**Kick-off memo: remote-controlled tracked mower for slopes**

Councils, road crews and orchard owners have banks that are too steep to ride on or stand on. They want a remote-controlled tracked mower that comes on a pickup and is worked from safe ground. We plan 500 a year.

**What it must do**
- Cut 500 mm wide, with the cutting height set by remote over at least 30 to 130 mm.
- Work on 45 degree banks, along and across, and reach at least 3.5 km/h on the level.
- Keep the mean ground pressure under 10 kPa on the level.
- Cut for about five hours a day away from the mains, with top-ups that take minutes.
- Travel for 30 minutes on the level in near silence.
- Push with 1,200 N, and survive the same force from a stump.
- Stop everything on a lost signal, a pressed stop button or a broken lead. The blade must rest within 5 seconds.
- Light the ground ahead at dusk.

**What it must fit**
- Load bed: 1,050 mm long, 1,050 mm wide and 650 mm high, with 180 kg at most.
- Our push blade: two lower M12 pivots on outer faces 566 mm apart, 139 mm above the ground. Its top link has a 30 mm wide eye on a 10 mm pin, 146 mm above those pivots and 10 mm behind them.
- Customers' 24 V chargers.

**Where it works**
Rain, dust, wet grass and stones. Low branches press on whatever stands up at the front with up to 100 N.

**Cost and shop**
Parts and labour should stay under 3,500 euros. We are a small steel fabrication works. There is no money for press tools or moulds, and two welders serve this line.

**Design reasoning**

**What a 45 degree bank asks**

My sum of the pieces comes to 159 kg, an estimate still to be weighed, and I size on that. On 45 degrees the slope pulls with 159 × 9.81 × 0.707 = 1,103 N. Rolling resistance at a tenth of the normal force adds 110 N. Each track must therefore pull about 607 N. A 1,200 N push on the level, with 156 N of rolling resistance, asks 678 N of each.

**Five hours of cutting without 250 kg of batteries**

Five hours at about 2 kW is 10 kWh. Sealed lead batteries hold 40 Wh/kg, so a battery mower would carry 250 kg of them. Driving the tracks from an engine by hydraulics or gears would make silent travel impossible. I choose a 4.4 kW petrol engine for the blade, an electric motor for each track, a 1 kW alternator and two 12 V, 20 Ah batteries. Silent travel takes 156 N × 1.1 m/s = 172 W, or about 230 W from the batteries. Half an hour uses 115 of their 480 Wh.

**One shaft for engine and blade**

A fixed engine would need a blade spindle, its bearings and a belt that follows the whole lift. The cost aim decides against that. A vertical-shaft engine stands on the lifting deck and carries the blade on its own crankshaft. The price is that the lift must raise about 400 N.

**Room for the motors**

A low oval track would put the sprocket at idler height. The gear case, 62 mm in radius, would then hang 40 mm above the ground, and the motors would take the batteries' room. I raise the sprocket to 270 mm, which makes the track a triangle. The motors lie across the machine above the deck's rear, and the batteries sit low behind the deck.

**Tracks, wheels and frame**

The wheels span 673 mm. With 599 mm the mower would tip nose-up at about 47 degrees at the highest cut, only half a degree beyond the tilt cut-out. A 150 mm track gives 780 N / (0.673 × 0.15) = 7.7 kPa; a 120 mm track would give 9.7 kPa, too near the limit on an unweighed mass.

Three cast iron wheels a side each run on two sealed 6204 bearings. M10 screws slide the idlers in slots. There is no recoil spring, which saves cost but lets a trapped stone load the idlers directly. Their bolts and bearings have yet to be worked out for that; if they fail, a spring must go in.

The push blade fixes the frame's width at 566 mm. Its side plates are 5 mm S355. Four 40 × 40 × 3 tubes carry the track beams. Twice the machine's weight on one tube, 92 mm out, gives 287 N m / 4,860 mm³ = 59 MPa. A 40 × 20 tube inside each plate resists twist.

**Climbing torque**

A 1 kW motor at 4,000 rpm gives 2.39 N m. Through 40:1 at 90 % that is 86 N m. The climb asks 607 N × 0.105 m = 64 N m, and a steady push of 1,200 N asks 678 N × 0.105 m = 71 N m. A 750 W motor at 3,000 rpm through 30:1 would give only 64 N m and miss the push. I take the power from speed, as a bigger motor would meet the alternator or the deck's arms. The price rises, and the mass may too. The drivers are set to a peak of 96 N m, which covers starts.

At full speed that push would draw about 40 A a motor. Each driver holds its supply to 36 A, except for seconds, by slowing its track and not by easing the pull. The 80 A main fuse, the 100 A contactor and main switch and the 10 mm² leads therefore suffice. The motors' own leads have heat-resistant cores.

The 11-tooth sprocket moves the track 660 mm a turn, so 100 rpm gives 4 km/h. At peak the key presses 7,680 N on 24 × 3 mm, or 107 MPa, which ductile iron takes, as it yields above 200. The sprocket sits 97 mm out from the gearbox face, so a bolted stay with a 6004 bearing holds the shaft's far end.

**Lifting a deck with an engine on it**

Vertical slides would pack with grass. I hang the deck on four parallel 200 mm arms, so it stays level. Two self-locking actuators push 70 mm levers on the front pair, and tie rods turn the rear pair.

With the arms level the deck asks 400 × 0.2 = 80 N m. At the shortest lever, 64.5 mm, that is about 620 N from each actuator, which can give 1,500 N. A stalled actuator bends its 8 mm lever pin with about 17 N m, or 340 MPa, so that pin is quenched and tempered alloy steel. Across a slope, acetal pads lean on the side plates and spare the arms.

**Blade, skirt and alternator**

The 500 mm blade turns inside a skirt of 258 mm radius, with rubber flaps in front of the deck and behind the battery well. A belt from a 95 mm to a 71 mm pulley drives the alternator at 1.34 times engine speed. The alternator slides to tension the belt.

**Everything needs current to move**

The stop button, the key and the main switch's contact lie in one loop. It feeds the contactor, the relays and the engine's run solenoid and fuel valve. Without current the track brakes close, the ignition is earthed and a sprung brake grips the flywheel. That brake alone stops the blade in 0.04 kg m² × 377 rad/s / 6 N m = 2.5 seconds.

An inclinometer slows the tracks above 25 degrees, down to 0.1 m/s at 45, and stops everything above 46.5.

**Five hundred a year without press tools**

- Plates, covers, deck and box are laser-cut and bent. Tubes are sawn. Threads in the side plates, adjuster lugs and stay seats are cut before welding.
- Gauges set the wheel forks at 84.8 mm for an 84 mm stack, which saves the welders measuring.
- Wheels and sprockets are sand-cast with draft, then turned.
- Axles, spacers, pivot pins, pulleys and the blade boss are turned from bar or tube. Flaps and foam are die-cut with bent steel blades, which cost far less than a press tool.
- Engine, gearmotors, tracks, actuators, alternator, lamps and electrical units are bought, except the control board, which is our own layout.

**Leads, assembly and service**

Each lead leaves the rear box through its own grommet. Leads to lamps and actuators are tied along the frame tubes, and those to the deck hang in loops long enough for the lowest cut.

The welded frame gets bumper, lamps and box first, then wheels and drives. The deck is built aside and raised from below, the rocker comes down from above, and pins join them. Tracks, batteries, lid and top cover follow. Batteries slide out backward after four bolts, and the box lid opens with two thumb screws.

**Check against the brief**

- Cut 500 mm: met. Height: met, about 20 to 150 mm.
- Speed: met, 4 km/h.
- 45 degrees: to be tested. A straight climb asks 64 of the 86 N m rated, and turning there leans on the 96 N m peak. With an estimated centre of mass 310 mm ahead of the rear idler and 217 mm up, it tips nose-up at 55 degrees at a medium cut, and at about 54 at the highest. That leaves 7 degrees beyond the cut-out, at the price of harder turning on the long tracks. Batteries in front would help further; I keep them behind for short leads and easy removal. A tilt test has to confirm the angle. The track lies only 61 degrees round the sprocket, under two of its 11 teeth, so a pull test must show that it doesn't jump. Across the bank, with 375 mm to a track's middle, it tips at about 59 at the highest cut. Grip must equal the whole normal force, which wet grass seldom gives, so the tracks probably need spikes, which aren't in the model yet. Small engines are seldom allowed 45 degrees: the maker must confirm this one's lubrication, or another must replace it. Grip and engine lubrication at 45 degrees also need tests.
- Ground pressure: met, 7.7 kPa.
- Five hours a day: refuelling takes minutes; hours per tank to be tested.
- Silent travel: 115 of 480 Wh by calculation; to be tested.
- Push of 1,200 N: the motors meet it by calculation, as it asks 678 × 0.105 = 71 N m a sprocket against 2.39 × 40 × 0.9 = 86 rated; grip of 1,200 / 1,560 = 0.77 of the weight isn't shown and is to be tested. A long push has to go at under 2 km/h, as the alternator feeds no more. Stump load on skirt and bumper: to be tested.
- Stopping: 2.5 seconds by calculation; the stop loop and signal loss to be tested.
- Light: two 18 W lamps; reach to be tested. Branch load: met for a branch pressing down, 111 MPa in a hood's roof against the 140 that DC01 bears at least. One that presses back as the mower drives under it has yet to be worked out.
- Size: met, 942 × 913 × 546 mm over horns, tracks, adjuster lugs and the pull handle with the deck raised.
- Mass: met on the 159 kg estimate; to be weighed.
- Push blade: met in the place and size of its pivots and top link. The M12 × 35 bolts fitted leave about 15 mm for the blade's arms, where M12 × 25 would leave only 5; thicker arms need longer bolts.
- 24 V chargers: met for lead-acid chargers up to about 6 A, the usual limit of 20 Ah sealed batteries; customers have yet to tell us which plug the socket must take.
- Rain and dust: lid seal and fan filters to be tested.
- Wet grass and stones: clogging under the deck and stones thrown past the flaps to be tested.
- Cost: not costed. Parts and hours have to be priced before release, and the weld hours for 500 a year set against two welders. Direct blade drive, rigid idlers, bought drives and cut-and-bent steel serve it.

design.py (build123d, millimetres) builds the pieces and their assembly, and ends with product, the parts list, where each made piece names the folder of its shop programs. Its other words: bodies: what moves as one, the first standing still; joins: how the copies of a body hold; joints: a tree, each at 0 in the pose drawn; stops: copies that meet at the end of a range; loops: pins that close a linkage; couples: gears, screws, belts and cables; rolls: how it runs on the floor; cables: drawn only; order: each copy with the way it comes from, and how far; show: about six seconds of the product at work; along: threaded on before the wire is fixed; yearly: how many are made in a year; spec: the ratings, loads, sizes and flows of such a product; drives: what moves each axis; tools: tool points with their payload. Part 1 of 5:

FILE: design.py
"""Radio-controlled tracked slope mower, petrol-electric, 500 mm cut.

x points forward, y to the machine's left, z up from the ground; the crankshaft stands over the origin.
Of a pair, copy 1 is on the right (-y) and copy 2 on the left. Sizes in y are those of the left side.
"""

import math

from build123d import *


SIDES = (-1, 1)
CLEAR = {3: 3.4, 4: 4.5, 5: 5.5, 6: 6.6, 8: 9, 10: 11, 12: 13}  # clearance holes
PITCH = {3: 0.5, 4: 0.7, 5: 0.8, 6: 1, 8: 1.25, 10: 1.5, 12: 1.75, 22: 1.5}
SHEET, BOX_T = 2, 1.2  # covers, hoods, guard, well and hinges; box, lid and trays
LUG_T = 8  # lugs and seats
RUBBER_CORNER = 4  # flaps and pads

# Tracks: rubber, 150 x 60 x 33, with steel cores
TRACK_Y, TRACK_W, TRACK_PITCH, TRACK_LINKS = 375, 150, 60, 33
CARCASS, TREAD_H, TREAD_EDGE_H = 16, 12, 5
TRACK_BOW = 2200  # radius of the upper run
TRACK_PHASE = 22  # first core, along the pitch line from under the rear idler
TREAD_LUG = [(-14, 14), (5, 14), (6, 22), (14, 26), (14, 36), (5, 41), (1, 49), (3, 58), (0, 72), (-11, 72), (-9, 54), (-9, 37), (-14, 29)]  # along, across
TRACK_SEAM = (2, 1)  # the mould's seam along the middle: width, height
HORN_Y, HORN_BASE, HORN_H = 32, (24, 18), 22
PATH_W, PATH_H = 52, 6  # the wheels run on this band between the horns, on both sides of the pockets
POCKET, POCKET_FLANK = (33, 22, 18), 22  # between two cores, for a tooth

# Wheels, on two 6204 bearings each
WHEEL_D, WHEEL_RIM_W, WHEEL_RIM_T, WHEEL_WEB = 136, 44, 7, 8
WHEEL_HUB_D, WHEEL_HUB_L, WHEEL_SHOULDER_D = 64, 54, 40
WHEEL_BEARING = (20, 47, 14)  # bore, outside, width
BEARING_PRESS = 0.02  # seats are N7
WHEEL_GROOVE = (49.5, 1.85)  # DIN 472 47 x 1.75
BEARING_GAP = 14
BEARING_END = BEARING_GAP / 2 + WHEEL_BEARING[2]
SPACER_D, SPACER_BORE, AXLE_BORE, AXLE_PLAY = 27, 20.2, 12.5, 0.04
AXLE_Z = TREAD_H + CARCASS + PATH_H + WHEEL_D / 2
FRONT_X, MIDDLE_X, REAR_X = 281, 0, -392
WHEEL_XS = (FRONT_X, MIDDLE_X, REAR_X)
IDLERS = ((FRONT_X, -1), (REAR_X, 1))  # place, and the way to the middle of the beam
IDLER_TRAVEL = {FRONT_X: (-30, 15), REAR_X: (-15, 0)}  # along x; the rear idler never stands further forward than this

# Sprockets
SPROCKET_X, SPROCKET_Z, SPROCKET_TEETH = -198, 270, 11
SPROCKET_R = round(SPROCKET_TEETH * TRACK_PITCH / 2 / math.pi)  # pitch radius
SPROCKET_ROOT = SPROCKET_R - CARCASS / 2 - PATH_H
TOOTH_H, TOOTH_ROOT_W, TOOTH_FLANK = 17, 22, 12
SPROCKET_RIM_W, SPROCKET_RIM_R, SPROCKET_WEB, SPOKE_W, SPOKES = 18, 77, 10, 24, 4
SPROCKET_HUB_D, SPROCKET_HUB_L = 50, 34
SHAFT_D, SHAFT_SHOULDER_D = 25, 30  # gearmotor and crankshaft
KEYS = {25: (8, 7, 4, 3.3), 17: (5, 5, 3, 2.3)}  # DIN 6885: width, height, depth in shaft and hub
LONG_KEY, SHORT_KEY = 32, 20
CAST_DRAFT, CAST_FILLET = 2, 4

# Frame
FRAME_Y, SIDE_T, FRAME_TOP = 283, 5, 306
INSIDE_Y = FRAME_Y - SIDE_T
FRAME_FRONT, FRAME_REAR, FRAME_BOTTOM = 380, -316, 72
HORN_TIP, HORN_TOP, HORN_BOTTOM, HORN_HOLE = 450, 169, 112, (428, 139)  # one each side, for the push blade
POST_FRONT, POST_W, RAIL_H, WINDOW_SILL = -112, 18, 24, 334  # carry the top cover
FLANGE_W, FLANGE_ROOT, FLANGE_REAR, FLANGE_BEND = 66, -255, -285, 7.5
MEMBER_T, MEMBER_W, MEMBER_H = 4, 50, 52
BULKHEAD_T, BULKHEAD_Z, BULKHEAD_LIP, BULKHEAD_WINDOW = 2, (250, 420), 30, (100, 92)
SIDE_WINDOW, SIDE_WINDOW_Y, SIDE_STEP_Z = (170, 134), 150, 425
STIFFENER_X, STIFFENER_TIE_XS = (-116, FRAME_FRONT - MEMBER_T), (-60, 110, 215)  # the bumper's tube, inside each side plate
BEAM_T, BEAM_H, BEAM_END, GAUGE_W = 5, 76, 36, 20
WHEEL_STACK, FORK_PLAY = 84, 0.8  # bearings and spacers go freely into the coated fork, and the axle bolt draws it shut
BEAM_GAP = WHEEL_STACK + FORK_PLAY
BEAM_OUT = TRACK_Y + BEAM_GAP / 2 + BEAM_T
BEAM_IN = TRACK_Y - BEAM_GAP / 2 - BEAM_T
BEAM_TOP = AXLE_Z + BEAM_H / 2
OUTRIGGER, OUTRIGGER_WALL, OUTRIGGER_R, OUTRIGGER_XS = 40, 3, 4, (110, -125)
OUTRIGGER_L = BEAM_OUT - BEAM_T - FRAME_Y
VENT_D = 8  # vents the closed outriggers

# Track adjusters
ADJUSTER_OUT, ADJUSTER_TAB, ADJUSTER_LUG_X = 21, 30, 87  # the screw from the beam; tab and lug from the axle
ADJUSTER_W, ADJUSTER_H, ADJUSTER_T, ADJUSTER_HEEL = 30, 34, 4, 17
ADJUSTER_SCREW_L, IDLER_BOLT_L, WHEEL_BOLT_L = 100, 120, 110
INNER_SCREW_L = 80  # on the inner beam: it stays clear of the outrigger with the front idler slid right back

# Sprocket stay and its 6004 bearing
STAY_T, STAY_R, STAY_FOOT_X, STAY_FOOT_W, STAY_BOLT_XS, STAY_BOLT_IN = 4, 38, (-296, -128), 32, (-142, -242), 21
STAY_WINDOW = (-258, -196, 162, 190)
SEAT_X, STAY_HEEL_W = (-251, -127), 20  # behind the seat the foot is narrow
STAY_BEARING = (20, 42, 12)
HOUSING_D, HOUSING_L, HOUSING_FLOOR, HOUSING_RELIEF, HOUSING_PCD = 68, 20, 5, 34, 56
HOUSING_PLAY, BEARING_FLOAT = 0.02, 2  # the outer ring slides in its H7 seat
HOUSING_HOLE = 7.5  # lets the housing find the shaft

# Gearmotors
MOTOR_OFFSET, MOTOR_LEAN, MOTOR_D, MOTOR_L, BRAKE_D, BRAKE_L = 72, 15, 96, 126, 84, 30
GEARCASE_R, GEARCASE_L, GEAR_PILOT, GEAR_PCD, GEAR_RATIO = (62, 58), 36, 60, 96, 40
GEAR_WHEEL_R, PINION_R, ROTOR_R = 54, 17, 26
MOTOR_X = SPROCKET_X + MOTOR_OFFSET * math.sin(math.radians(MOTOR_LEAN))
MOTOR_Z = SPROCKET_Z + MOTOR_OFFSET * math.cos(math.radians(MOTOR_LEAN))

# Bumper, lamps and hoods
BUMPER_H, BUMPER_W, BUMPER_WALL, BUMPER_CORNER, BUMPER_Z = 40, 20, 2, 3, 285
BUMPER_HALF, BUMPER_R, BUMPER_SWEEP, BUMPER_END = 369, 65, 80, 32
BUMPER_BOLT_YS = (-247, -205, 205, 247)
SLEEVE, SLEEVE_L, SLEEVE_HOLE = (12, 1.5), 18.5, 12.5  # keeps a bolt from crushing the tube
ROUND_PLUG, FLAT_PLUG = (3, 11), (5, 13)  # head, depth in the tube
RIB_GRIP = 0.03  # a side, with the plug's ribs squeezed in
CLEVIS_Y, CLEVIS_L, CLEVIS_H = 20, 32, 32  # upper link of the push blade
HOOD_X, HOOD_W, HOOD_TOP, HOOD_BOLT_Y = 357, 54, 384, 96
HOOD_FOOT, HOOD_KNEE, HOOD_SHOULDER, HOOD_TAB = 80, 115, 153, 16
LAMP_Y, LAMP_SIZE, LAMP_RISE = 206, (38, 108, 46), 15
LAMP_SCREW_YS = (-16, 16)

# Deck lift
CUT_HEIGHT, CUT_RANGE = 110, (20, 150)
PIVOT_X, PIVOT_SPAN, PIVOT_Z = 261, 270, 278
PIVOT_XS = (PIVOT_X, PIVOT_X - PIVOT_SPAN)
ARM, ARM_DROP = 200, 48
LEVER, LEVER_TOP, LEVER_LEAN = 70, 116, 26  # the lean is that with the arm level
CRANK_Y, CRANK_T, CRANK_HUB_R, CRANK_END_R = 226, 6, 19, 15
OUTER_LEVER_Y, CROSS_TUBE = 292, (18, 4)  # the tube bears one actuator stalled against the other
PIVOT_D, PIVOT_PLAY, PIVOT_HEAD, BOSS_D, HUB_L = 16, 0.05, (25, 4), 30, 14
PIVOT_BUSH, HANGER_BUSH = (16, 18, 12, 24), (12, 14, 9, 20)  # bore, outside, length, flange
BUSH_FLANGE, END_PLAY, CUT_FIT = 1, 0.6, 0.3  # CUT_FIT: a laser-cut hole over its pin, boss or pilot
BOSS_L = OUTER_LEVER_Y - CRANK_Y - CRANK_T - 2 * (BUSH_FLANGE + END_PLAY)
BOSS_Y = (OUTER_LEVER_Y + CRANK_Y + CRANK_T) / 2
LINK_PIN_D, ROD_SPACER = 8, (12, 13)
ROD_END_BALL, ROD_END_L, ROD_ENGAGED, ROD_THREAD_L = 12, 36, 13, 26
ROD_Y = CRANK_Y + CRANK_T + ROD_SPACER[1] + ROD_END_BALL / 2
TIE_ROD_L = PIVOT_SPAN - 2 * (ROD_END_L - ROD_ENGAGED)
ACTUATOR_Y, ACTUATOR_EAR = FRAME_Y - SIDE_T / 2, (45, 346)
ACTUATOR_CLOSED, ACTUATOR_STROKE, ACTUATOR_W, ACTUATOR_ROD_D = 194, 50, 38, 20
ACTUATOR_GEAR, ACTUATOR_TUBE_END, ACTUATOR_MOTOR_END, ACTUATOR_OFFSET = (16, 44), 168, 146, 40
ARM_ANGLE = math.degrees(math.asin(ARM_DROP / ARM))
ARM_REACH = ARM * math.cos(math.radians(ARM_ANGLE))
HANGER_XS, HANGER_Z = [x - ARM_REACH for x in PIVOT_XS], PIVOT_Z - ARM_DROP
PIN_WAY = 24  # through a side plate to the front hanger's pin

# Deck and blade
CUT_D, BLADE_W, BLADE_T, BLADE_EDGE_FROM, BLADE_BEVEL, BLADE_LAND = 500, 50, 4, 130, 30, 0.5
WING_X, WING_L, WING_ANGLE, WING_R = (160, 238), 30, 25, 14  # lifts the grass
BLADE_BOLT_X, BLADE_PLAY = 29, 0.1  # the crankshaft's end centres the blade
DECK_Z, DECK_T, DECK_FRONT, DECK_REAR, DECK_LIP = 208, 3, 375, -272, 30
SKIRT_R, SKIRT_BELOW, DECK_RIM, DECK_REAR_Y = CUT_D / 2 + 8, 8, 5, 236
DECK_HALF = SKIRT_R + DECK_T + DECK_RIM
RIM, RIM_TAIL = (12, 6), 15  # flat bar round the skirt's lower edge
WEAR_PAD_D, WEAR_PAD_AT, WEAR_PAD_GAP, WEAR_PAD_SEAT = 30, (35, 180), 1.5, (12, 6)  # counterbore, and what is left under it
WEAR_PAD_L = INSIDE_Y - WEAR_PAD_GAP - SKIRT_R - DECK_T
HANGER_Y, HANGER_W, HANGER_R = CRANK_Y - END_PLAY - BUSH_FLANGE - LUG_T / 2, 56, 16
FLAPS, FLAP_PITCH, FLAP_W, FLAP_H, FLAP_T, FLAP_BOLT_GAP, STRIP_H = 5, 104, 100, 98, 4, 60, 20
FLAP_BOLT_Z = DECK_Z - DECK_LIP + STRIP_H / 2
FLAP_YS = [(k - (FLAPS - 1) / 2) * FLAP_PITCH for k in range(FLAPS)]
FLAP_BOLT_YS = [y + s * FLAP_BOLT_GAP / 2 for y in FLAP_YS for s in SIDES]
ENGINE_PCD, ENGINE_BOLT_ANGLES, ENGINE_PILOT = 203, (90, 210, 330), 70
ENGINE_BOLTS = [(ENGINE_PCD / 2 * math.cos(math.radians(a)), ENGINE_PCD / 2 * math.sin(math.radians(a))) for a in ENGINE_BOLT_ANGLES]
PULLEY_TOP, PULLEY_L, PULLEY_RIM_W, PULLEY_HUB_D = DECK_Z - 10, 24, 20, 42
PULLEY_DS, GROOVE_DEPTH = (95, 71), 12  # pitch diameters
BELT_W, BELT_H, BELT_PITCH_H, BELT_ANGLE = 13, 8, 3.3, 34  # section A, as bent round pulleys under 118 (ISO 4183)
BELT_Z = PULLEY_TOP - PULLEY_L / 2
BLADE_BOSS_L = PULLEY_TOP - PULLEY_L - CUT_HEIGHT - BLADE_T
BLADE_FLANGE = (78, 10)
CRANK_END_Z = CUT_HEIGHT + 1
ALTERNATOR_X, ALTERNATOR_D, ALTERNATOR_L, ALTERNATOR_SHAFT, ALTERNATOR_PILOT = -203, 120, 104, 17, 44
ALTERNATOR_BOLT_Y, ALTERNATOR_STUD, BOOT_D = 50, (-25, 22), 18
SLIDE_IN, SLIDE_OUT = 28, 13  # to fit the belt and to take it up (ISO 155)
SLIDE_TRAVEL, SLIDE_MIDDLE = SLIDE_IN + SLIDE_OUT, ALTERNATOR_X + (SLIDE_IN - SLIDE_OUT) / 2
SLIDE_T, SLIDE_X, SLIDE_Y, SLIDE_TAB, SLIDE_STUD_Y, SLIDE_SLOT = 4, (-32, 48), 88, -41, 74, 9.5
DRAW_Y, DRAW_Z, DRAW_W, DRAW_LUG_X, DRAW_BOLT_L = -104, 21, 34, -262, 70
WELD_STUD = (9, 1, 16)  # M8, ISO 13918 PT: flange, its height, length
GUARD_R, GUARD_FRONT, GUARD_HALF, GUARD_H, GUARD_FLANGE, GUARD_BOLT_Y, GUARD_BOLT_XS = SKIRT_R - 1, 114, 68, 45, 90, 81, (-118, 100)
HEAD_WAY = 20  # in the deck, for the heads of the alternator's bolts
DECK_TIES = [(-228, -168), (-240, -134)]

# Engine shroud: x, half width, crease, crown and lower edge above the deck
SHROUD = [(-122, 82, 238, 246, 180), (-105, 104, 242, 260, 184), (-75, 115, 244, 268, 188), (-25, 120, 247, 273, 190),
          (33, 122, 247, 274, 186), (85, 120, 244, 271, 168), (134, 114, 238, 261, 160), (171, 102, 229, 245, 160),
          (199, 87, 221, 228, 164), (226, 66, 211, 215, 176)]
NOSE, CHIN = [(172, 128), (217, 58, 45), (223, 0)], (20, 156, 204)  # in plan; set back so far, from this height to that
BROW, BROW_STEP = [(70, 140), (160, 86, 90), (198, 54, 25), (204, 0)], 5
MESH = [(-48, 100), (-46, 72), (-3, 54), (54, 30), (107, 23), (180, 26), (150, 60), (97, 93), (23, 105)]  # one air intake
MESH_PITCH, MESH_HOLE, SHROUD_CAP_R = 9.5, 6.2, 42
FUEL_CAP, DIPSTICK, STARTER, PULL_HANDLE = (-114, 70, 262), (0, -142, 182), (-78, -148, 132), (-98, -80, 250)
RUN_SOLENOID, FUEL_VALVE = (-15, 112, 140), (178, 85, 62)

# Top cover
COVER_Z, COVER_REAR, COVER_FRONT, COVER_NOTCH, COVER_Y, COVER_CORNER = 442, -307, -108, (-160, 184), 286, 50
COVER_LIP, SWITCH_PANEL, MAIN_SWITCH = 18, (242, 358), (-213, 388)
SWITCH_STUD = (9, 9, -38)
COVER_FOOT_Y = 210  # the rear lip stands on the bulkhead
COVER_BOLTS = [(x, s * y) for s in SIDES for x, y in ((-270, 230), (-140, 265))]
COVER_WINDOW = ((-248, 244), (16, 22))

# Rear box
BOX_REAR, BOX_FLOOR, BOX_Y, BOX_WALL_TOP = -476, 256, 286, 367
LID_FRONT, LID_BREAK, LID_EAVE, LID_EDGE, LID_Y = -319, -410, 373, 345, 290
LID_SLOPE = math.atan2(COVER_Z - LID_EAVE, LID_BREAK - BOX_REAR)
HINGE_Y, HINGE_L, HINGE_LEAF, HINGE_R, HINGE_SCREW_GAP, HINGE_SCREW_Z, LID_OPENS = 180, 60, (26, 24), 4, 38, 428, 120
HINGE_X, HINGE_Z = FRAME_REAR + SHEET, COVER_Z + BOX_T + SHEET
HINGE_SCREW_YS = [s * HINGE_Y + k * HINGE_SCREW_GAP / 2 for s in SIDES for k in SIDES]
LOCK_Y, LOCK_Z, LOCK_HOLE = 108, 357, 8
BOX_LEDGE, SEAL_W = 16, 12  # the ledge lies under the lid's front edge
WALL_TIES = [(120, 384), (-120, 384), (-170, 310), (-80, 285)]
BOX_BOLTS = [(s * 250, z) for s in SIDES for z in (280, 398)]
POWER, AUXILIARY, SIGNAL = 6, 4, 2.5  # leads, outside: 10 mm2 or 5 x 0.5; 4 mm2, 2 x 0.5 or loose cores in the box; cores of 0.25
MOTOR, SHEATHED = 12, 6.5  # sheathed leads, outside: 3 x 4, heat-resistant, and 7 x 0.25, screened; 2 x 1.5 or 3 x 1
GROMMET_WALL = 2  # each lead has a grommet of its own, which grips it
WAYS = {  # through the front wall: lead, y, z
    "switch in": (POWER, -204, 388), "switch out": (POWER, -222, 388), "starter": (POWER, -100, 310), "charge": (POWER, -36, 384), "earth": (POWER, 36, 384),
    "switch contact": (SHEATHED, -213, 366), "engine": (SHEATHED, 0, 330), "right actuator": (SHEATHED, -38, 330), "left actuator": (SHEATHED, 38, 330),
    "right lamp": (SHEATHED, -20, 324), "left lamp": (SHEATHED, 20, 324), "right motor": (MOTOR, -220, 340), "left motor": (MOTOR, 220, 340)}
BATTERY_WAY = (-352, 22)  # through the floor, one each side
FAN_X, FAN_Z, FAN_S, FAN_T, FAN_P, GRILLE_RS, GRILLE_SLOT = -398, 344, 92, 25, 82.5, (13, 22, 31, 40), 5
FILTER_T, FILTER_MAT = 6, (84, 3)  # behind both grilles
PANEL_HOLE, PANEL_THREAD = 22.3, 22  # IEC 60947 22 mm fittings
STOP_AT, AERIAL_AT, AERIAL, KEY_Y, SOCKET_Y = (-364, 0), (-373, 63), (38, 7), -187, -243
METER_Y = -110
STOP_RISE, STOP_TRAVEL, PANEL_DEEP = 31, 5, 47
DRIVER, DRIVER_Y, DRIVER_Z, DRIVER_HOLES, STRIP = (116, 76, 34), 182, 310, (100, 60), (96, 14, 4)
BOARD, BOARD_CORNER, BOARD_T, BOARD_Z, BOARD_HOLES, STANDOFF_L = (220, 80), 3, 1.6, 306, (210, 70), 10
BOARD_POSTS = [*[(i * BOARD_HOLES[0] / 2, k * BOARD_HOLES[1] / 2) for i in SIDES for k in SIDES], (-9, 28), (-20, -26)]  # the last two take the push of the middle plugs
PLUG_ROWS = (30, -25)  # from the board's middle
PLUGS = {name: (y, z) for z, row in zip(PLUG_ROWS, (
    {"right driver": -90, "main switch": -68, "right actuator": -50, "right lamp": -37, "engine": -22, "lid": 8, "left lamp": 37, "left actuator": 50, "left driver": 90},
    {"fan": -92, "supply": -40, "receiver": 0, "contactor": 32, "inclinometer": 88})) for name, y in row.items()}
ON_FLOOR = {"main fuse": (-385, -35), "deck fuse": (-345, -113), "contactor": (-385, -113), "fuse block": (-426, -113), "earth bar": (-385, 46),
            "inclinometer": (-426, 88), "chopper": (-360, 165)}
FLOOR_SCREW_Y, RECEIVER_AT, CHOPPER = 30, (-420, 0), (70, 150, 45)
TIE_HOLE, TIE_BASE, TIE_BAND, TIE_W, TIE_STEM = 6.5, 4, 1.2, 4.6, 7  # push-mount cable ties
CLINCH = {5: (6.4, 8.7, 2), 6: (8.7, 11, 4)}  # hole, outside, height
PANEL_NUT_H, SWITCH_BEZEL_H, THUMB_SCREW_L, FOOT_H, DRIVER_THREAD_L, LAMP_THREAD_L = 6, 9, 12, 10, 11, 15

# Battery well: the frame's rear cross member, close behind the deck, where the batteries' weight lies low
BATTERY, BATTERY_Y, WELL_FRONT = (77, 181, 167), 141, FRAME_REAR + BULKHEAD_LIP  # 12 V 20 Ah
PAD_T, PAD_SQUEEZE, BUFFER, TRAY_PLAY, TRAY_H = 6, 2, (60, 14, 3), 2, 22  # the foam is squeezed by a third
PAD_GAP, WELL_FLOOR = PAD_T - PAD_SQUEEZE, FRAME_BOTTOM + SHEET
BATTERY_X, BATTERY_Z = WELL_FRONT - SHEET - BOX_T - BATTERY[0] / 2, WELL_FLOOR + BOX_T + PAD_GAP
BATTERY_TOP, WELL_REAR = BATTERY_Z + BATTERY[2], BATTERY_X - BATTERY[0] / 2 - PAD_GAP
WELL_FLANGE_W, WELL_FLANGE_Z, WELL_ARCH, WELL_DRAIN_YS, DRAIN_D = 40, 120, (-278, 195), (-256, 0, 256), 6
WELL_BOLTS = [(s * 256, z) for s in SIDES for z in (135, 235)]
WELL_LIP, WELL_LIP_Y, REAR_PAD_Z, REAR_FLAP_Z = 18, (96, 228), 180, 105

# Fasteners; those in tapped holes go in with medium thread locker
HEXAGON = {4: (7, 2.8, 3.2), 6: (10, 4, 5.2), 8: (13, 5.3, 6.8), 10: (16, 6.4, 8.4), 12: (18, 7.5, 10.8)}  # across flats, head, nut
NYLON_COLLAR = {4: 1.8, 6: 1.8, 12: 3.6}  # ISO 10511
FLANGED = {5: (8, 5.4, 11.8, 5), 6: (10, 6.6, 14.2, 6), 8: (13, 8.1, 18, 8), 10: (15, 9.2, 22.3, 10)}  # across flats, head, flange, nut
WASHERS = {8: (8.4, 16, 1.6), 12: (13, 24, 2.5), 16: (17, 30, 3)}  # ISO 7089
LARGE_WASHERS = {8: (8.4, 24, 2), 10: (11, 34, 3)}  # ISO 7093 and DIN 440
WELD_NUT = (19, 9.5, 14)  # M12, DIN 928: square, height, hole under it
CLIPS = {8: (2, 41, 2.5), 12: (2.5, 45, 3.2), 16: (3.2, 60, 4)}  # DIN 11024: wire, length, cross hole
CLEVIS_HEADS = {8: (14, 3), 12: (20, 4)}  # ISO 2341
ROUND_HEADS = {3: (5.6, 2.4, 0), 4: (8, 3.1, 0), 5: (9.5, 2.75, 3), 6: (10.5, 3.3, 4)}  # ISO 7045 and 7380: diameter, height, socket
JAM_NUT_H = 4
GEAR_THREAD_L, ENGINE_THREAD_L, CRANK_THREAD_L, ALTERNATOR_THREAD_L, PULLEY_THREAD_L, ROD_END_THREAD_L = 16.5, 20, 35, 19, 22, 16
UP = (Align.CENTER, Align.CENTER, Align.MIN)
DOWN = (Align.CENTER, Align.CENTER, Align.MAX)


def outline(*corners):
    """A face through corners (x, y), or (x, y, radius) where one is rounded."""
    with BuildSketch() as face:
        Polygon(*[corner[:2] for corner in corners], align=None)
        for x, y, radius in (corner for corner in corners if len(corner) > 2):
            fillet(face.vertices().sort_by_distance((x, y, 0))[0], radius)
    return face.sketch


def folded(points, thickness, radius=None):
    """The section of a bent sheet that lies to the left of the line through points."""
    radius = radius or thickness
    ways = [(Vector(b) - Vector(a)).normalized() for a, b in zip(points, points[1:])]
    near, far = [], []
    for point, before, after in zip(points, [ways[0], *ways], [*ways, ways[-1]]):
        left = Vector(-before.Y - after.Y, before.X + after.X) * (thickness / (1 + before.dot(after)))
        turn = before.cross(after).Z
        radii = [(), ()] if abs(turn) < 1e-6 else [(radius + thickness,), (radius,)][::1 if turn > 0 else -1]
        near.append((*point, *radii[0]))
        far.append((point[0] + left.X, point[1] + left.Y, *radii[1]))
    return outline(*near, *far[::-1])


def turned(*corners):
    """A solid of revolution about z through corners (radius, z)."""
    with BuildPart() as solid:
        with BuildSketch(Plane.XZ):
            add(outline(*corners))
        revolve(axis=Axis.Z)
    return solid.part


def ring(outside, bore, length, edge=0.5):
    """The profile of a sleeve that stands on z = 0, with its edges broken."""
    r, b = outside / 2, bore / 2
    return [(b + edge, 0), (r - edge, 0), (r, edge), (r, length - edge), (r - edge, length), (b + edge, length), (b, length - edge), (b, edge)]


def block(x, y, z, edge=0):
    """A box between the limits x, y and z, with rounded edges."""
    with BuildPart() as solid:
        with Locations((sum(x) / 2, sum(y) / 2, sum(z) / 2)):
            Box(x[1] - x[0], y[1] - y[0], z[1] - z[0])
        if edge:
            fillet(solid.edges(), edge)
    return solid.part


def polar(radius, angle, centre=(0, 0)):
    return centre[0] + radius * math.cos(math.radians(angle)), centre[1] + radius * math.sin(math.radians(angle))


def seat(at, way, across=None):
    """The place at a point whose z runs along way."""
    return Location(Plane(origin=at, z_dir=way, x_dir=across or ((0, 1, 0) if way[0] else (1, 0, 0))))


# ---------------------------------------------------------------- frame

GEAR_BOLTS = [polar(GEAR_PCD / 2, 45 - MOTOR_LEAN + 90 * k, (SPROCKET_X, SPROCKET_Z)) for k in range(4)]


def make_side_plate_left():
    """Its outer face lies on y = 0."""
    top, (ear_x, ear_z) = COVER_Z - SIDE_T - FLANGE_BEND, ACTUATOR_EAR
    post_rear, rail, root = POST_FRONT - POST_W, COVER_Z - RAIL_H, WELL_REAR + SIDE_T + FLANGE_BEND + 1
    with BuildPart() as plate:
        with BuildSketch(Plane.XZ):
            add(outline(
                (FRAME_FRONT, FRAME_TOP), (ear_x + 14, FRAME_TOP, 8), (ear_x + 10, ear_z + 11, 9), (ear_x - 10, ear_z + 11, 9),
                (ear_x - 32, FRAME_TOP, 8), (POST_FRONT, FRAME_TOP, 12), (POST_FRONT, top), (FLANGE_ROOT, top),
                (FLANGE_ROOT - 7, SIDE_STEP_Z, 4), (FRAME_REAR, SIDE_STEP_Z), (FRAME_REAR, BOX_FLOOR, 2), (root, BOX_FLOOR), (root, WELL_FLANGE_Z - SIDE_T, 2),
                (WELL_REAR, WELL_FLANGE_Z - SIDE_T), (WELL_REAR, FRAME_BOTTOM), (WELL_ARCH[0], FRAME_BOTTOM, 4), (*WELL_ARCH, 12),
                (OUTRIGGER_XS[1] - 50, FRAME_BOTTOM, 25), (OUTRIGGER_XS[0] + 45, FRAME_BOTTOM, 25),
                (OUTRIGGER_XS[0] + 90, HORN_BOTTOM, 25), (HORN_TIP - 12, HORN_BOTTOM, 14), (HORN_TIP, HORN_TOP, 8),
                (PIVOT_X - 15, HORN_TOP, 18), (PIVOT_X + 35, FRAME_TOP - MEMBER_H - 14, 25), (FRAME_FRONT, FRAME_TOP - MEMBER_H)))
            add(outline((post_rear, WINDOW_SILL, 8), (post_rear, rail, 8), (FRAME_REAR + 34, rail, 8), (SPROCKET_X - 20, WINDOW_SILL, 12)), mode=Mode.SUBTRACT)
            with Locations((SPROCKET_X, SPROCKET_Z)):
                Circle((GEAR_PILOT + CUT_FIT) / 2, mode=Mode.SUBTRACT)
            with Locations(GEAR_BOLTS):
                Circle(CLEAR[8] / 2, mode=Mode.SUBTRACT)
            with Locations([(x, PIVOT_Z) for x in PIVOT_XS]):
                Circle(BOSS_D / 2, mode=Mode.SUBTRACT)
            with Locations([(x, AXLE_Z) for x in OUTRIGGER_XS]):
                Circle(VENT_D / 2, mode=Mode.SUBTRACT)
            with Locations(ACTUATOR_EAR):
                Circle((LINK_PIN_D + CUT_FIT) / 2, mode=Mode.SUBTRACT)
            with Locations((HANGER_XS[0], HANGER_Z)):
                Circle(PIN_WAY / 2, mode=Mode.SUBTRACT)
            with Locations(HORN_HOLE):
                Circle(CLEAR[12] / 2, mode=Mode.SUBTRACT)
        extrude(amount=SIDE_T)
        with BuildSketch(Plane.YZ.offset(FLANGE_ROOT)):  # the flange under the cover
            add(folded([(0, top - 1), (0, COVER_Z), (-FLANGE_W, COVER_Z)], SIDE_T, FLANGE_BEND))
        extrude(amount=POST_FRONT - FLANGE_ROOT)
        with BuildSketch(Plane.XY.offset(COVER_Z)):
            add(outline((FLANGE_ROOT, -2 * SIDE_T - FLANGE_BEND), (FLANGE_REAR, -40, 8), (FLANGE_REAR, -FLANGE_W, 5), (FLANGE_ROOT, -FLANGE_W)))
        extrude(amount=-SIDE_T)
        with Locations([(x, y - FRAME_Y, COVER_Z) for x, y in COVER_BOLTS if y > 0]):
            Cylinder(5 / 2, SIDE_T, align=DOWN, mode=Mode.SUBTRACT)  # M5
        with BuildSketch(Plane.XY.offset(WELL_FLANGE_Z)):  # the flange for the battery cover, on which the box stands
            add(folded([(root, 0), (WELL_REAR, 0), (WELL_REAR, -WELL_FLANGE_W)], SIDE_T, FLANGE_BEND))
        extrude(amount=BOX_FLOOR - WELL_FLANGE_Z)
        with Locations([seat((WELL_REAR, y - FRAME_Y, z), (1, 0, 0)) for y, z in WELL_BOLTS if y > 0]):
            Cylinder(6 / 2, SIDE_T, align=UP, mode=Mode.SUBTRACT)  # M6
    return plate.part


def make_side_plate_right():
    with BuildPart() as plate:
        add(mirror(make_side_plate_left(), Plane.XZ, mode=Mode.PRIVATE))
    return plate.part


def make_front_member():
    """An angle, with its outer corner on the y axis."""
    with BuildPart() as member:
        with BuildSketch(Plane.XZ):
            add(folded([(0, -MEMBER_H), (0, 0), (-MEMBER_W, 0)], MEMBER_T))
        extrude(amount=INSIDE_Y, both=True)
        with Locations([(HOOD_X - FRAME_FRONT, s * HOOD_BOLT_Y, 0) for s in SIDES]):
            Cylinder(CLEAR[8] / 2, MEMBER_T, align=DOWN, mode=Mode.SUBTRACT)
        with Locations([(HOOD_X - FRAME_FRONT, s * LAMP_Y + y, 0) for s in SIDES for y in LAMP_SCREW_YS]):
            Cylinder(CLEAR[6] / 2, MEMBER_T, align=DOWN, mode=Mode.SUBTRACT)
        with Locations([(HOOD_X - FRAME_FRONT, s * INSIDE_Y, 0) for s in SIDES]):
            Box(HOOD_TAB + 0.6, 4 * SHEET + 1, MEMBER_T, align=DOWN, mode=Mode.SUBTRACT)  # for the hoods' tabs
        with BuildSketch(Plane.YZ):
            with Locations([(y, BUMPER_Z - FRAME_TOP) for y in BUMPER_BOLT_YS]):
                Circle(CLEAR[8] / 2)
        extrude(amount=-MEMBER_T, mode=Mode.SUBTRACT)
    return member.part


def make_bulkhead():
    low, high = BULKHEAD_Z
    with BuildPart() as bulkhead:
        with BuildSketch(Plane.XZ):
            add(folded([(BULKHEAD_LIP, high), (0, high), (0, low), (BULKHEAD_LIP, low)], BULKHEAD_T))
        extrude(amount=INSIDE_Y, both=True)
        with BuildSketch(Plane.YZ):
            with Locations((0, (WAYS["earth"][2] + WAYS["left lamp"][2]) / 2)):
                RectangleRounded(*BULKHEAD_WINDOW, 15)
            with Locations([(s * SIDE_WINDOW_Y, (low + high) / 2) for s in SIDES]):
                RectangleRounded(*SIDE_WINDOW, 15)
            with Locations(BOX_BOLTS):
                Circle(CLEAR[8] / 2)
        extrude(amount=BULKHEAD_T, mode=Mode.SUBTRACT)
    return bulkhead.part


def make_battery_well():
    """Floor and front wall, welded between the side plates and under the bulkhead."""
    with BuildPart() as well:
        with BuildSketch(Plane.XZ):
            add(folded([(WELL_REAR + SHEET, FRAME_BOTTOM), (WELL_FRONT, FRAME_BOTTOM), (WELL_FRONT, BULKHEAD_Z[0])], SHEET))
        extrude(amount=INSIDE_Y, both=True)
        with Locations([(BATTERY_X, y, FRAME_BOTTOM) for y in WELL_DRAIN_YS]):
            Cylinder(DRAIN_D / 2, SHEET, align=UP, mode=Mode.SUBTRACT)
    return well.part


def make_battery_cover():
    """Its two upper lips hold the batteries down and its pads press them forward; the gap above it vents them."""
    half, root, top = INSIDE_Y - SHEET, BATTERY_TOP - SHEET - 1, BOX_FLOOR - 5
    lip_w, lip_y = WELL_LIP_Y[1] - WELL_LIP_Y[0], sum(WELL_LIP_Y) / 2
    with BuildPart() as cover:
        with BuildSketch(Plane.XZ):
            add(folded([(WELL_REAR + WELL_LIP, FRAME_BOTTOM), (WELL_REAR, FRAME_BOTTOM), (WELL_REAR, top)], SHEET))
        extrude(amount=half, both=True)
        with BuildSketch(Plane.YZ.offset(WELL_REAR)):
            with Locations([(s * lip_y, root) for s in SIDES]):
                Rectangle(lip_w + 2 * SHEET, top - root, align=(Align.CENTER, Align.MIN))
            with Locations(*WELL_BOLTS, *[(y, REAR_FLAP_Z) for y in FLAP_BOLT_YS]):
                Circle(CLEAR[6] / 2)
        extrude(amount=-SHEET, mode=Mode.SUBTRACT)
        with BuildSketch(*[Plane.XZ.offset(s * lip_y) for s in SIDES]):
            add(folded([(WELL_REAR, root), (WELL_REAR, BATTERY_TOP), (WELL_REAR + WELL_LIP, BATTERY_TOP)], SHEET))
        extrude(amount=lip_w / 2, both=True)
    return cover.part


def bumper_section(inset):
    with BuildSketch() as face:
        RectangleRounded(BUMPER_H - 2 * inset, BUMPER_W - 2 * inset, max(BUMPER_CORNER - inset, 0.5))
    return face.sketch


def make_stiffener():
    """Keeps a side plate from twisting across a slope; both pivot bosses pass through it. Its length is along z, its height along x."""
    with BuildPart() as tube:
        with BuildSketch(Plane.XY.offset(STIFFENER_X[0])):
            add(bumper_section(0))
            add(bumper_section(BUMPER_WALL), mode=Mode.SUBTRACT)
        extrude(amount=STIFFENER_X[1] - STIFFENER_X[0])
        with Locations([seat((0, 0, x), (0, 1, 0)) for x in PIVOT_XS]):
            Cylinder(BOSS_D / 2, 2 * BUMPER_W, mode=Mode.SUBTRACT)
        with Locations([seat((0, 0, x), (1, 0, 0)) for x in STIFFENER_TIE_XS]):
            Cylinder(TIE_HOLE / 2, 2 * BUMPER_H, mode=Mode.SUBTRACT)  # a cable tie above, a drain below
    return tube.part


def beam_face():
    with BuildSketch() as face:
        with Locations(((FRONT_X + REAR_X) / 2, 0)):
            RectangleRounded(FRONT_X - REAR_X + 2 * BEAM_END, BEAM_H, BEAM_END - 6)
        for x, (back, ahead) in IDLER_TRAVEL.items():
            with Locations((x + (back + ahead) / 2, 0)):
                SlotCenterToCenter(ahead - back, CLEAR[12], mode=Mode.SUBTRACT)
        with Locations((MIDDLE_X, 0)):
            Circle(CLEAR[12] / 2, mode=Mode.SUBTRACT)
    return face.sketch


def make_outer_beam():
    with BuildPart() as beam:
        with BuildSketch(Plane.XZ):
            add(beam_face())
        extrude(amount=BEAM_T / 2, both=True)
    return beam.part


def make_inner_beam():
    with BuildPart() as beam:
        with BuildSketch(Plane.XZ):
            add(beam_face())
            with Locations([(x, 0) for x in OUTRIGGER_XS]):
                RectangleRounded(OUTRIGGER + 0.4, OUTRIGGER + 0.4, OUTRIGGER_R, mode=Mode.SUBTRACT)
        extrude(amount=BEAM_T / 2, both=True)
    return beam.part


def make_outrigger():
    with BuildPart() as tube:
        with BuildSketch():
            RectangleRounded(OUTRIGGER, OUTRIGGER, OUTRIGGER_R)
            RectangleRounded(OUTRIGGER - 2 * OUTRIGGER_WALL, OUTRIGGER - 2 * OUTRIGGER_WALL, OUTRIGGER_R - OUTRIGGER_WALL, mode=Mode.SUBTRACT)
        extrude(amount=OUTRIGGER_L)
    return tube.part


def make_beam_gauge():
    """Lies under an outrigger, and sets the width of the fork while it is welded."""
    with BuildPart() as gauge:
        with BuildSketch():
            Rectangle(GAUGE_W, BEAM_GAP)
        extrude(amount=-BEAM_T)
    return gauge.part


def lug(width, height, hole_z, hole, thickness, corner):
    """A flat lug that stands on z = 0, with its hole along x."""
    with BuildPart() as part:
        with BuildSketch(Plane.YZ):
            add(outline((-width / 2, 0), (width / 2, 0), (width / 2, height, corner), (-width / 2, height, corner)))
            with Locations((0, hole_z)):
                Circle(hole / 2, mode=Mode.SUBTRACT)
        extrude(amount=thickness / 2, both=True)
    return part.part


def make_adjuster_lug():
    return lug(ADJUSTER_W, ADJUSTER_H, ADJUSTER_OUT, 10, LUG_T, 10)  # M10


def adjuster_angle(hole):
    """Lies on z = 0 under the axle bolt; the screw pushes on the tab at +x."""
    with BuildPart() as bracket:
        with BuildSketch(Plane.XZ):
            add(folded([(-ADJUSTER_HEEL, 0), (ADJUSTER_TAB, 0), (ADJUSTER_TAB, ADJUSTER_H - 2)], ADJUSTER_T))
        extrude(amount=ADJUSTER_W / 2, both=True)
        fillet(bracket.edges().filter_by(Axis.Z).group_by(Axis.X)[0], 8)
        fillet(bracket.edges().filter_by(Axis.X).group_by(Axis.Z)[-1], 4)
        Cylinder(hole / 2, ADJUSTER_T, align=UP, mode=Mode.SUBTRACT)
    return bracket.part


def make_adjuster_bracket():
    return adjuster_angle(CLEAR[12])


def make_nut_bracket():
    """The inner one, which carries the axle's weld nut."""
    return adjuster_angle(WELD_NUT[2])


def make_stay_seat():
    """Its top lies on z = 0 and its holes on the x axis."""
    width = STAY_FOOT_W - BEAM_T
    with BuildPart() as bar:
        with BuildSketch():
            with Locations((sum(SEAT_X) / 2, STAY_BOLT_IN - BEAM_T - width / 2)):
                Rectangle(SEAT_X[1] - SEAT_X[0], width)
            with Locations([(x, 0) for x in STAY_BOLT_XS]):
                Circle(8 / 2, mode=Mode.SUBTRACT)  # M8
        extrude(amount=-LUG_T)
    return bar.part


def make_stay_left():
    """Its outer face lies on y = 0, its foot on the beam's top."""
    (rear, front), knee = STAY_FOOT_X, BEAM_TOP + 4 * STAY_T
    x0, x1, z0, z1 = STAY_WINDOW
    with BuildPart() as stay:
        with BuildSketch(Plane.YZ.offset(rear)):
            add(folded([(-STAY_FOOT_W, BEAM_TOP), (0, BEAM_TOP), (0, knee)], STAY_T))
        extrude(amount=front - rear)
        with BuildSketch(Plane.XY.offset(BEAM_TOP)):
            add(outline((rear, -STAY_HEEL_W), (SEAT_X[0], -STAY_HEEL_W, 4), (SEAT_X[0], -STAY_FOOT_W), (rear, -STAY_FOOT_W)))
        extrude(amount=STAY_T, mode=Mode.SUBTRACT)
        with BuildSketch(Plane.XZ):
            with BuildLine():
                a, b = polar(STAY_R, 8, (SPROCKET_X, SPROCKET_Z)), polar(STAY_R, 150, (SPROCKET_X, SPROCKET_Z))
                Polyline(b, (rear, knee), (front - 14, knee), a)
                RadiusArc(b, a, STAY_R)
            make_face()
            add(outline((x0, z0, 4), (x1, z0, 4), (x1 - 12, z1, 10), (x0 + 16, z1, 10)), mode=Mode.SUBTRACT)
            with Locations([polar(HOUSING_PCD / 2, 90 + 120 * k, (SPROCKET_X, SPROCKET_Z)) for k in range(3)]):
                Circle(HOUSING_HOLE / 2, mode=Mode.SUBTRACT)
        extrude(amount=STAY_T)
        with Locations([(x, -STAY_BOLT_IN, BEAM_TOP) for x in STAY_BOLT_XS]):
            Cylinder(CLEAR[8] / 2, STAY_T, align=UP, mode=Mode.SUBTRACT)
    return stay.part


def make_stay_right():
    with BuildPart() as stay:
        add(mirror(make_stay_left(), Plane.XZ, mode=Mode.PRIVATE))
    return stay.part


def make_bearing_housing():
    r, bore, relief = HOUSING_D / 2, (STAY_BEARING[1] + HOUSING_PLAY) / 2, HOUSING_RELIEF / 2
    with BuildPart() as housing:
        add(turned((relief, 0), (r - 0.5, 0), (r, 0.5), (r, HOUSING_L - 0.5), (r - 0.5, HOUSING_L), (bore + 1, HOUSING_L), (bore, HOUSING_L - 1),
                   (bore, HOUSING_FLOOR), (relief, HOUSING_FLOOR)))
        with PolarLocations(HOUSING_PCD / 2, 3):
            Cylinder(6 / 2, HOUSING_L, align=UP, mode=Mode.SUBTRACT)  # M6
    return housing.part


def make_pivot_boss():
    return turned(*ring(BOSS_D - CUT_FIT, PIVOT_BUSH[1], BOSS_L))


def make_bumper():
    """Rectangular tube with swept-back ends; its middle is the origin."""
    tips = [(BUMPER_R * (math.cos(math.radians(BUMPER_SWEEP)) - 1), s * (BUMPER_HALF + BUMPER_R * math.sin(math.radians(BUMPER_SWEEP)))) for s in SIDES]
    with BuildPart() as bumper:
        with BuildLine() as path:
            Line((0, -BUMPER_HALF), (0, BUMPER_HALF))
            for s, tip in zip(SIDES, tips):
                bend = TangentArc((0, s * BUMPER_HALF), tip, tangent=(0, s))
                Line(tip, bend @ 1 + (bend % 1) * BUMPER_END)
        line = path.wire()
        with BuildSketch(Plane(origin=line @ 0, x_dir=(0, 0, 1), z_dir=line % 0)):
            add(bumper_section(0))
            add(bumper_section(BUMPER_WALL), mode=Mode.SUBTRACT)
        sweep(path=line)
        with BuildSketch(Plane.YZ):
            with Locations([(y, 0) for y in BUMPER_BOLT_YS]):
                Circle(CLEAR[8] / 2)
        extrude(amount=-BUMPER_W / 2, mode=Mode.SUBTRACT)
        with BuildSketch(Plane.YZ):  # the sleeves go in through the front wall
            with Locations([(y, 0) for y in BUMPER_BOLT_YS]):
                Circle(SLEEVE_HOLE / 2)
        extrude(amount=BUMPER_W / 2, mode=Mode.SUBTRACT)
    return bumper.part


def round_tube(outside, wall, length):
    with BuildPart() as tube:
        with BuildSketch():
            Circle(outside / 2)
            Circle(outside / 2 - wall, mode=Mode.SUBTRACT)
        extrude(amount=length / 2, both=True)
    return tube.part


def make_bumper_sleeve():
    return round_tube(*SLEEVE, SLEEVE_L)


def make_clevis_lug():
    return lug(CLEVIS_H, CLEVIS_L, CLEVIS_L - CLEVIS_H / 2 + 2, CLEAR[10], SIDE_T, CLEVIS_H / 2 - 2)


def make_lamp_hood():
    """The left one, standing on z = 0; turned round it is the right one."""
    top, leg = HOOD_TOP - FRAME_TOP - SHEET, INSIDE_Y - 2 * SHEET
    with BuildPart() as hood:
        with BuildSketch(Plane.YZ):
            add(folded([(HOOD_FOOT, 0), (HOOD_KNEE, 0), (HOOD_SHOULDER, top), (leg, top), (leg, -MEMBER_T)], SHEET))
        extrude(amount=HOOD_W / 2, both=True)
        with BuildSketch(Plane.XZ.offset(-leg)):  # the outer leg tapers to a tab
            add(outline((HOOD_W / 2, top - 45), (HOOD_TAB / 2 + 5, 0), (HOOD_TAB / 2, 0), (HOOD_TAB / 2, -MEMBER_T), (HOOD_W / 2, -MEMBER_T)))
            mirror(about=Plane.YZ)
        extrude(amount=-SHEET, mode=Mode.SUBTRACT)
        with Locations((0, HOOD_BOLT_Y)):
            Cylinder(CLEAR[8] / 2, SHEET, align=UP, mode=Mode.SUBTRACT)
    return hood.part


def make_top_cover():
    """Its underside lies on z = 0."""
    (notch_x, notch_y), (panel_y, panel_z), root = COVER_NOTCH, SWITCH_PANEL, COVER_FRONT - 2 * SHEET - 1
    heel = COVER_REAR + 2 * SHEET + 1
    with BuildPart() as cover:
        with BuildSketch():
            add(outline((root, -COVER_Y), (root, -notch_y), (notch_x, -notch_y, 4), (notch_x, notch_y, 4), (root, notch_y), (root, COVER_Y),
                        (COVER_REAR, COVER_Y, COVER_CORNER), (COVER_REAR, -COVER_Y, COVER_CORNER)))
            with Locations(COVER_BOLTS):
                Circle(CLEAR[6] / 2, mode=Mode.SUBTRACT)
            with Locations(COVER_WINDOW[0]):
                RectangleRounded(*COVER_WINDOW[1], 1, mode=Mode.SUBTRACT)
            with Locations((heel, 0)):
                Rectangle(heel - COVER_REAR, 2 * (COVER_FOOT_Y + SHEET), align=(Align.MAX, Align.CENTER), mode=Mode.SUBTRACT)
        extrude(amount=SHEET)
        with BuildSketch(Plane.XZ):  # the rear lip
            add(folded([(COVER_REAR + SHEET, BULKHEAD_Z[1] - COVER_Z), (COVER_REAR + SHEET, 0), (heel, 0)], SHEET))
        extrude(amount=COVER_FOOT_Y, both=True)
        with BuildSketch(Plane.XZ.offset(notch_y), Plane.XZ.offset(-COVER_Y)):  # the wings' front lips
            add(folded([(root, 0), (COVER_FRONT - SHEET, 0), (COVER_FRONT - SHEET, SHEET - COVER_LIP)], SHEET))
        extrude(amount=COVER_Y - notch_y)
        with BuildSketch(Plane.YZ.offset(COVER_FRONT)):  # the right lip goes on down as the main switch's panel
            add(outline((-notch_y, SHEET - COVER_LIP), (-panel_y, SHEET - COVER_LIP), (-panel_y, panel_z - COVER_Z, 12), (-notch_y, panel_z - COVER_Z, 12)))
            with Locations((MAIN_SWITCH[0], MAIN_SWITCH[1] - COVER_Z)):
                Circle(PANEL_HOLE / 2, mode=Mode.SUBTRACT)
        extrude(amount=-SHEET)
    return cover.part


# ---------------------------------------------------------------- running gear

def disc_profile(hub_d, hub_l, web, rim_r, rim_w, *rim_edge):
    """The upper face of a cast wheel, from the rim's inner edge to the hub's outer one."""
    draft = math.tan(math.radians(CAST_DRAFT))
    return [(rim_r, rim_w / 2, *rim_edge), (rim_r - draft * (rim_w - web) / 2, web / 2, CAST_FILLET / 2 if rim_w - web < 10 else CAST_FILLET),
            (hub_d / 2 + draft * (hub_l - web) / 2, web / 2, CAST_FILLET), (hub_d / 2, hub_l / 2)]


def both_faces(upper):
    return [(r, -z, *rest) for r, z, *rest in upper[::-1]] + upper


def make_wheel():
    """Idler and road wheel: the bearings go in from +z, against the shoulder."""
    r, bore, end, (groove_d, groove_w) = WHEEL_D / 2, (WHEEL_BEARING[1] - BEARING_PRESS) / 2, WHEEL_HUB_L / 2, WHEEL_GROOVE
    face = [(r, WHEEL_RIM_W / 2 - 1), (r - 1, WHEEL_RIM_W / 2), *disc_profile(WHEEL_HUB_D, WHEEL_HUB_L, WHEEL_WEB, r - WHEEL_RIM_T, WHEEL_RIM_W)]
    return turned(*both_faces(face), (bore + 0.5, end), (bore, end - 0.5), (bore, BEARING_END + groove_w), (groove_d / 2, BEARING_END + groove_w),
                  (groove_d / 2, BEARING_END), (bore, BEARING_END), (bore, -BEARING_END), (WHEEL_SHOULDER_D / 2, -BEARING_END), (WHEEL_SHOULDER_D / 2, -end))


def sprocket_casting(hub_l):
    """Teeth, rim and spokes, drafted both ways from z = 0, on a solid hub."""
    tip, spoke = SPROCKET_ROOT + TOOTH_H, SPOKE_W / 2
    foot, crest = (TOOTH_ROOT_W / 2 - rise * math.tan(math.radians(TOOTH_FLANK)) for rise in (-2, TOOTH_H))
    with BuildPart() as half:
        with BuildSketch():
            Circle(SPROCKET_ROOT)
            with PolarLocations(0, SPROCKET_TEETH):
                add(outline((SPROCKET_ROOT - 2, -foot), (tip, -crest, 3), (tip, crest, 3), (SPROCKET_ROOT - 2, foot)))
        extrude(amount=SPROCKET_RIM_W / 2, taper=CAST_DRAFT)
        recess = disc_profile(SPROCKET_HUB_D, hub_l, SPROCKET_WEB, SPROCKET_RIM_R, SPROCKET_RIM_W, 1.5)
        Cylinder(SPROCKET_RIM_R - 1, hub_l / 2, align=UP)
        add(turned((tip, hub_l / 2), (tip, SPROCKET_RIM_W / 2), *recess), mode=Mode.SUBTRACT)
        with BuildSketch() as window:
            Circle(SPROCKET_RIM_R - 5)
            Circle(SPROCKET_HUB_D / 2 + 8, mode=Mode.SUBTRACT)
            with Locations((spoke, spoke)):
                Rectangle(tip, tip, align=Align.MIN, mode=Mode.INTERSECT)
            fillet(window.vertices(), 7)
        opening = extrude(amount=SPROCKET_WEB, taper=-CAST_DRAFT, mode=Mode.PRIVATE)
        with PolarLocations(0, SPOKES):
            add(opening, mode=Mode.SUBTRACT)
        mirror(about=Plane.XY)
    return half.part


def keyway(bore, length):
    """The broached slot of a hub, toward +x."""
    width, _, _, depth = KEYS[bore]
    return block((0, bore / 2 + depth), (-width / 2, width / 2), (-length, length))


def make_sprocket():
    bore, end = SHAFT_D / 2, SPROCKET_HUB_L / 2
    with BuildPart() as sprocket:
        add(sprocket_casting(SPROCKET_HUB_L))
        add(turned((0, -end), (bore + 0.5, -end), (bore, 0.5 - end), (bore, end - 0.5), (bore + 0.5, end), (0, end)), mode=Mode.SUBTRACT)
        add(keyway(SHAFT_D, SPROCKET_HUB_L), mode=Mode.SUBTRACT)
    return sprocket.part


AXLE_L = WHEEL_STACK - 0.4  # short, so that the bolt clamps the spacers and inner rings
AXLE_SPACER_L = WHEEL_STACK / 2 - BEARING_END


def make_axle():
    return turned(*ring(WHEEL_BEARING[0] - AXLE_PLAY, AXLE_BORE, AXLE_L))

def make_axle_spacer():
    return turned(*ring(SPACER_D, SPACER_BORE, AXLE_SPACER_L))


def make_bearing_spacer():
    return turned(*ring(SPACER_D, SPACER_BORE, BEARING_GAP))


# ---------------------------------------------------------------- deck lift

def link_face(to, root_r, end_r):
    """A tapered link from the origin to a point, with round ends."""
    way, splay = math.degrees(math.atan2(to[1], to[0])), math.degrees(math.acos((root_r - end_r) / math.hypot(*to)))
    with BuildSketch() as face:
        Circle(root_r)
        with Locations(to):
            Circle(end_r)
        add(outline(polar(root_r, way - splay), polar(end_r, way - splay, to), polar(end_r, way + splay, to), polar(root_r, way + splay)))
    return face.sketch


def on_lever(radius):
    return polar(radius, 90 - LEVER_LEAN)


def lever_plate(top, arm):
    """A plate on the pivot, with a lever up to top, and the arm that carries the deck, drawn level."""
    with BuildPart() as plate:
        with BuildSketch(Plane.XZ):
            add(link_face(on_lever(top), CRANK_HUB_R, CRANK_END_R))
            if arm:
                add(link_face((-ARM, 0), CRANK_HUB_R, CRANK_END_R))
                with Locations((-ARM, 0)):
                    Circle((HANGER_BUSH[0] + CUT_FIT) / 2, mode=Mode.SUBTRACT)
            Circle((PIVOT_D + CUT_FIT) / 2, mode=Mode.SUBTRACT)
            with Locations(on_lever(LEVER)):
                Circle((LINK_PIN_D + CUT_FIT) / 2, mode=Mode.SUBTRACT)
            if top > LEVER:
                with Locations(on_lever(top)):
                    Circle((CROSS_TUBE[0] + CUT_FIT) / 2, mode=Mode.SUBTRACT)
        extrude(amount=CRANK_T / 2, both=True)
    return plate.part


def make_front_crank():
    return lever_plate(LEVER_TOP, arm=True)


def make_rear_crank():
    return lever_plate(LEVER, arm=True)


def make_outer_lever():
    return lever_plate(LEVER_TOP, arm=False)


CROSS_TUBE_L = 2 * (OUTER_LEVER_Y + CRANK_T + 4)


def make_cross_tube():
    return round_tube(*CROSS_TUBE, CROSS_TUBE_L)


def make_crank_hub():
    return turned(*ring(BOSS_D, PIVOT_D + 0.2, HUB_L))


def clip_depth(d, grip):
    """From a pin's head to its cross hole, past the joint and a washer."""
    return grip + WASHERS[d][2] + CLIPS[d][0] / 2 + 0.3


FRONT_GRIP = OUTER_LEVER_Y + CRANK_T - CRANK_Y
REAR_GRIP = OUTER_LEVER_Y - CRANK_Y + HUB_L


def pin_length(d, grip):
    return 2 * math.ceil(clip_depth(d, grip) / 2 + CLIPS[d][0])


def pin_profile(d, head, grip):
    r, (head_d, head_h), length = (d - PIVOT_PLAY) / 2, head, pin_length(d, grip)
    return [(0, -length), (r - 1, -length), (r, 1.5 - length), (r, 0), (head_d / 2, 0), (head_d / 2, head_h - 1), (head_d / 2 - 1, head_h), (0, head_h)]


def headed_pin(d, head, grip):
    """Its head bears on z = 0; the cross hole runs along x."""
    with BuildPart() as pin:
        add(turned(*pin_profile(d, head, grip)))
        with Locations(Location((0, 0, -clip_depth(d, grip)), (0, 90, 0))):
            Cylinder(CLIPS[d][2] / 2, 2 * d, mode=Mode.SUBTRACT)
    return pin.part


def make_front_pivot_pin():
    return headed_pin(PIVOT_D, PIVOT_HEAD, FRONT_GRIP)


def make_rear_pivot_pin():
    return headed_pin(PIVOT_D, PIVOT_HEAD, REAR_GRIP)


def make_tie_rod():
    """M8 at both ends."""
    r, end = LINK_PIN_D / 2, TIE_ROD_L / 2
    return turned((0, -end), (r - 0.8, -end), (r, 0.8 - end), (r, end - 0.8), (r - 0.8, end), (0, end))


def make_rod_spacer():
    return turned(*ring(ROD_SPACER[0], LINK_PIN_D + 0.2, ROD_SPACER[1], 0.3))


# ---------------------------------------------------------------- deck

def make_deck_top():
    """Its top lies on z = 0; the front edge is turned down for the flaps."""
    root, waist = DECK_FRONT - 2 * DECK_T - 1, -math.sqrt(DECK_HALF**2 - DECK_REAR_Y**2)
    with BuildPart() as deck:
        with BuildSketch():
            Circle(DECK_HALF)
            add(outline((0, -DECK_HALF), (root, -DECK_HALF), (root, DECK_HALF), (0, DECK_HALF)))
            add(outline((waist, -DECK_REAR_Y), (waist, DECK_REAR_Y), (DECK_REAR + 30, DECK_REAR_Y, 20), (DECK_REAR, DECK_REAR_Y - 60, 30),
                        (DECK_REAR, 60 - DECK_REAR_Y, 30), (DECK_REAR + 30, -DECK_REAR_Y, 20)))
            Circle(ENGINE_PILOT / 2 + 0.2, mode=Mode.SUBTRACT)
            with Locations(ENGINE_BOLTS):
                Circle(CLEAR[8] / 2, mode=Mode.SUBTRACT)
            with Locations((SLIDE_MIDDLE, 0)):
                SlotCenterToCenter(SLIDE_TRAVEL, ALTERNATOR_SHAFT + 9, mode=Mode.SUBTRACT)
            with Locations([(SLIDE_MIDDLE, s * ALTERNATOR_BOLT_Y) for s in SIDES]):
                SlotCenterToCenter(SLIDE_TRAVEL, HEAD_WAY, mode=Mode.SUBTRACT)
            with Locations([(x, s * GUARD_BOLT_Y) for s in SIDES for x in GUARD_BOLT_XS]):
                Circle(CLEAR[6] / 2, mode=Mode.SUBTRACT)
            with Locations(DECK_TIES):
                Circle(TIE_HOLE / 2, mode=Mode.SUBTRACT)
        extrude(amount=-DECK_T)
        with BuildSketch(Plane.XZ):
            add(folded([(DECK_FRONT, -DECK_LIP), (DECK_FRONT, 0), (root, 0)], DECK_T))
        extrude(amount=DECK_HALF, both=True)
        with BuildSketch(Plane.YZ.offset(DECK_FRONT)):
            with Locations([(y, FLAP_BOLT_Z - DECK_Z) for y in FLAP_BOLT_YS]):
                Circle(CLEAR[6] / 2)
        extrude(amount=-DECK_T, mode=Mode.SUBTRACT)
    return deck.part


def make_skirt():
    """A strip rolled half round the blade, with straight legs to the deck's lip; it hangs from z = 0."""
    front = DECK_FRONT - 2 * DECK_T
    with BuildPart() as skirt:
        with BuildSketch():
            Circle(SKIRT_R + DECK_T)
            Rectangle(front, 2 * (SKIRT_R + DECK_T), align=(Align.MIN, Align.CENTER))
            Circle(SKIRT_R, mode=Mode.SUBTRACT)
            Rectangle(front, 2 * SKIRT_R, align=(Align.MIN, Align.CENTER), mode=Mode.SUBTRACT)
        extrude(amount=CUT_HEIGHT - SKIRT_BELOW - DECK_Z + DECK_T)
        with Locations(seat((WEAR_PAD_AT[0], 0, WEAR_PAD_AT[1] - DECK_Z + DECK_T), (0, 1, 0))):
            Cylinder(CLEAR[6] / 2, 2 * DECK_HALF, mode=Mode.SUBTRACT)
    return skirt.part


def make_skirt_rim():
    """Flat bar, bent on edge, that keeps the skirt's lower edge off the blade; it stands on z = 0."""
    inner, (width, thickness) = SKIRT_R + DECK_T, RIM
    with BuildPart() as rim:
        with BuildSketch():
            Circle(inner + width)
            Rectangle(inner + width, 2 * (inner + width), align=(Align.MIN, Align.CENTER), mode=Mode.SUBTRACT)
            Circle(inner, mode=Mode.SUBTRACT)
            with Locations([(RIM_TAIL / 2, s * (inner + width / 2)) for s in SIDES]):
                Rectangle(RIM_TAIL, width)
        extrude(amount=thickness)
    return rim.part
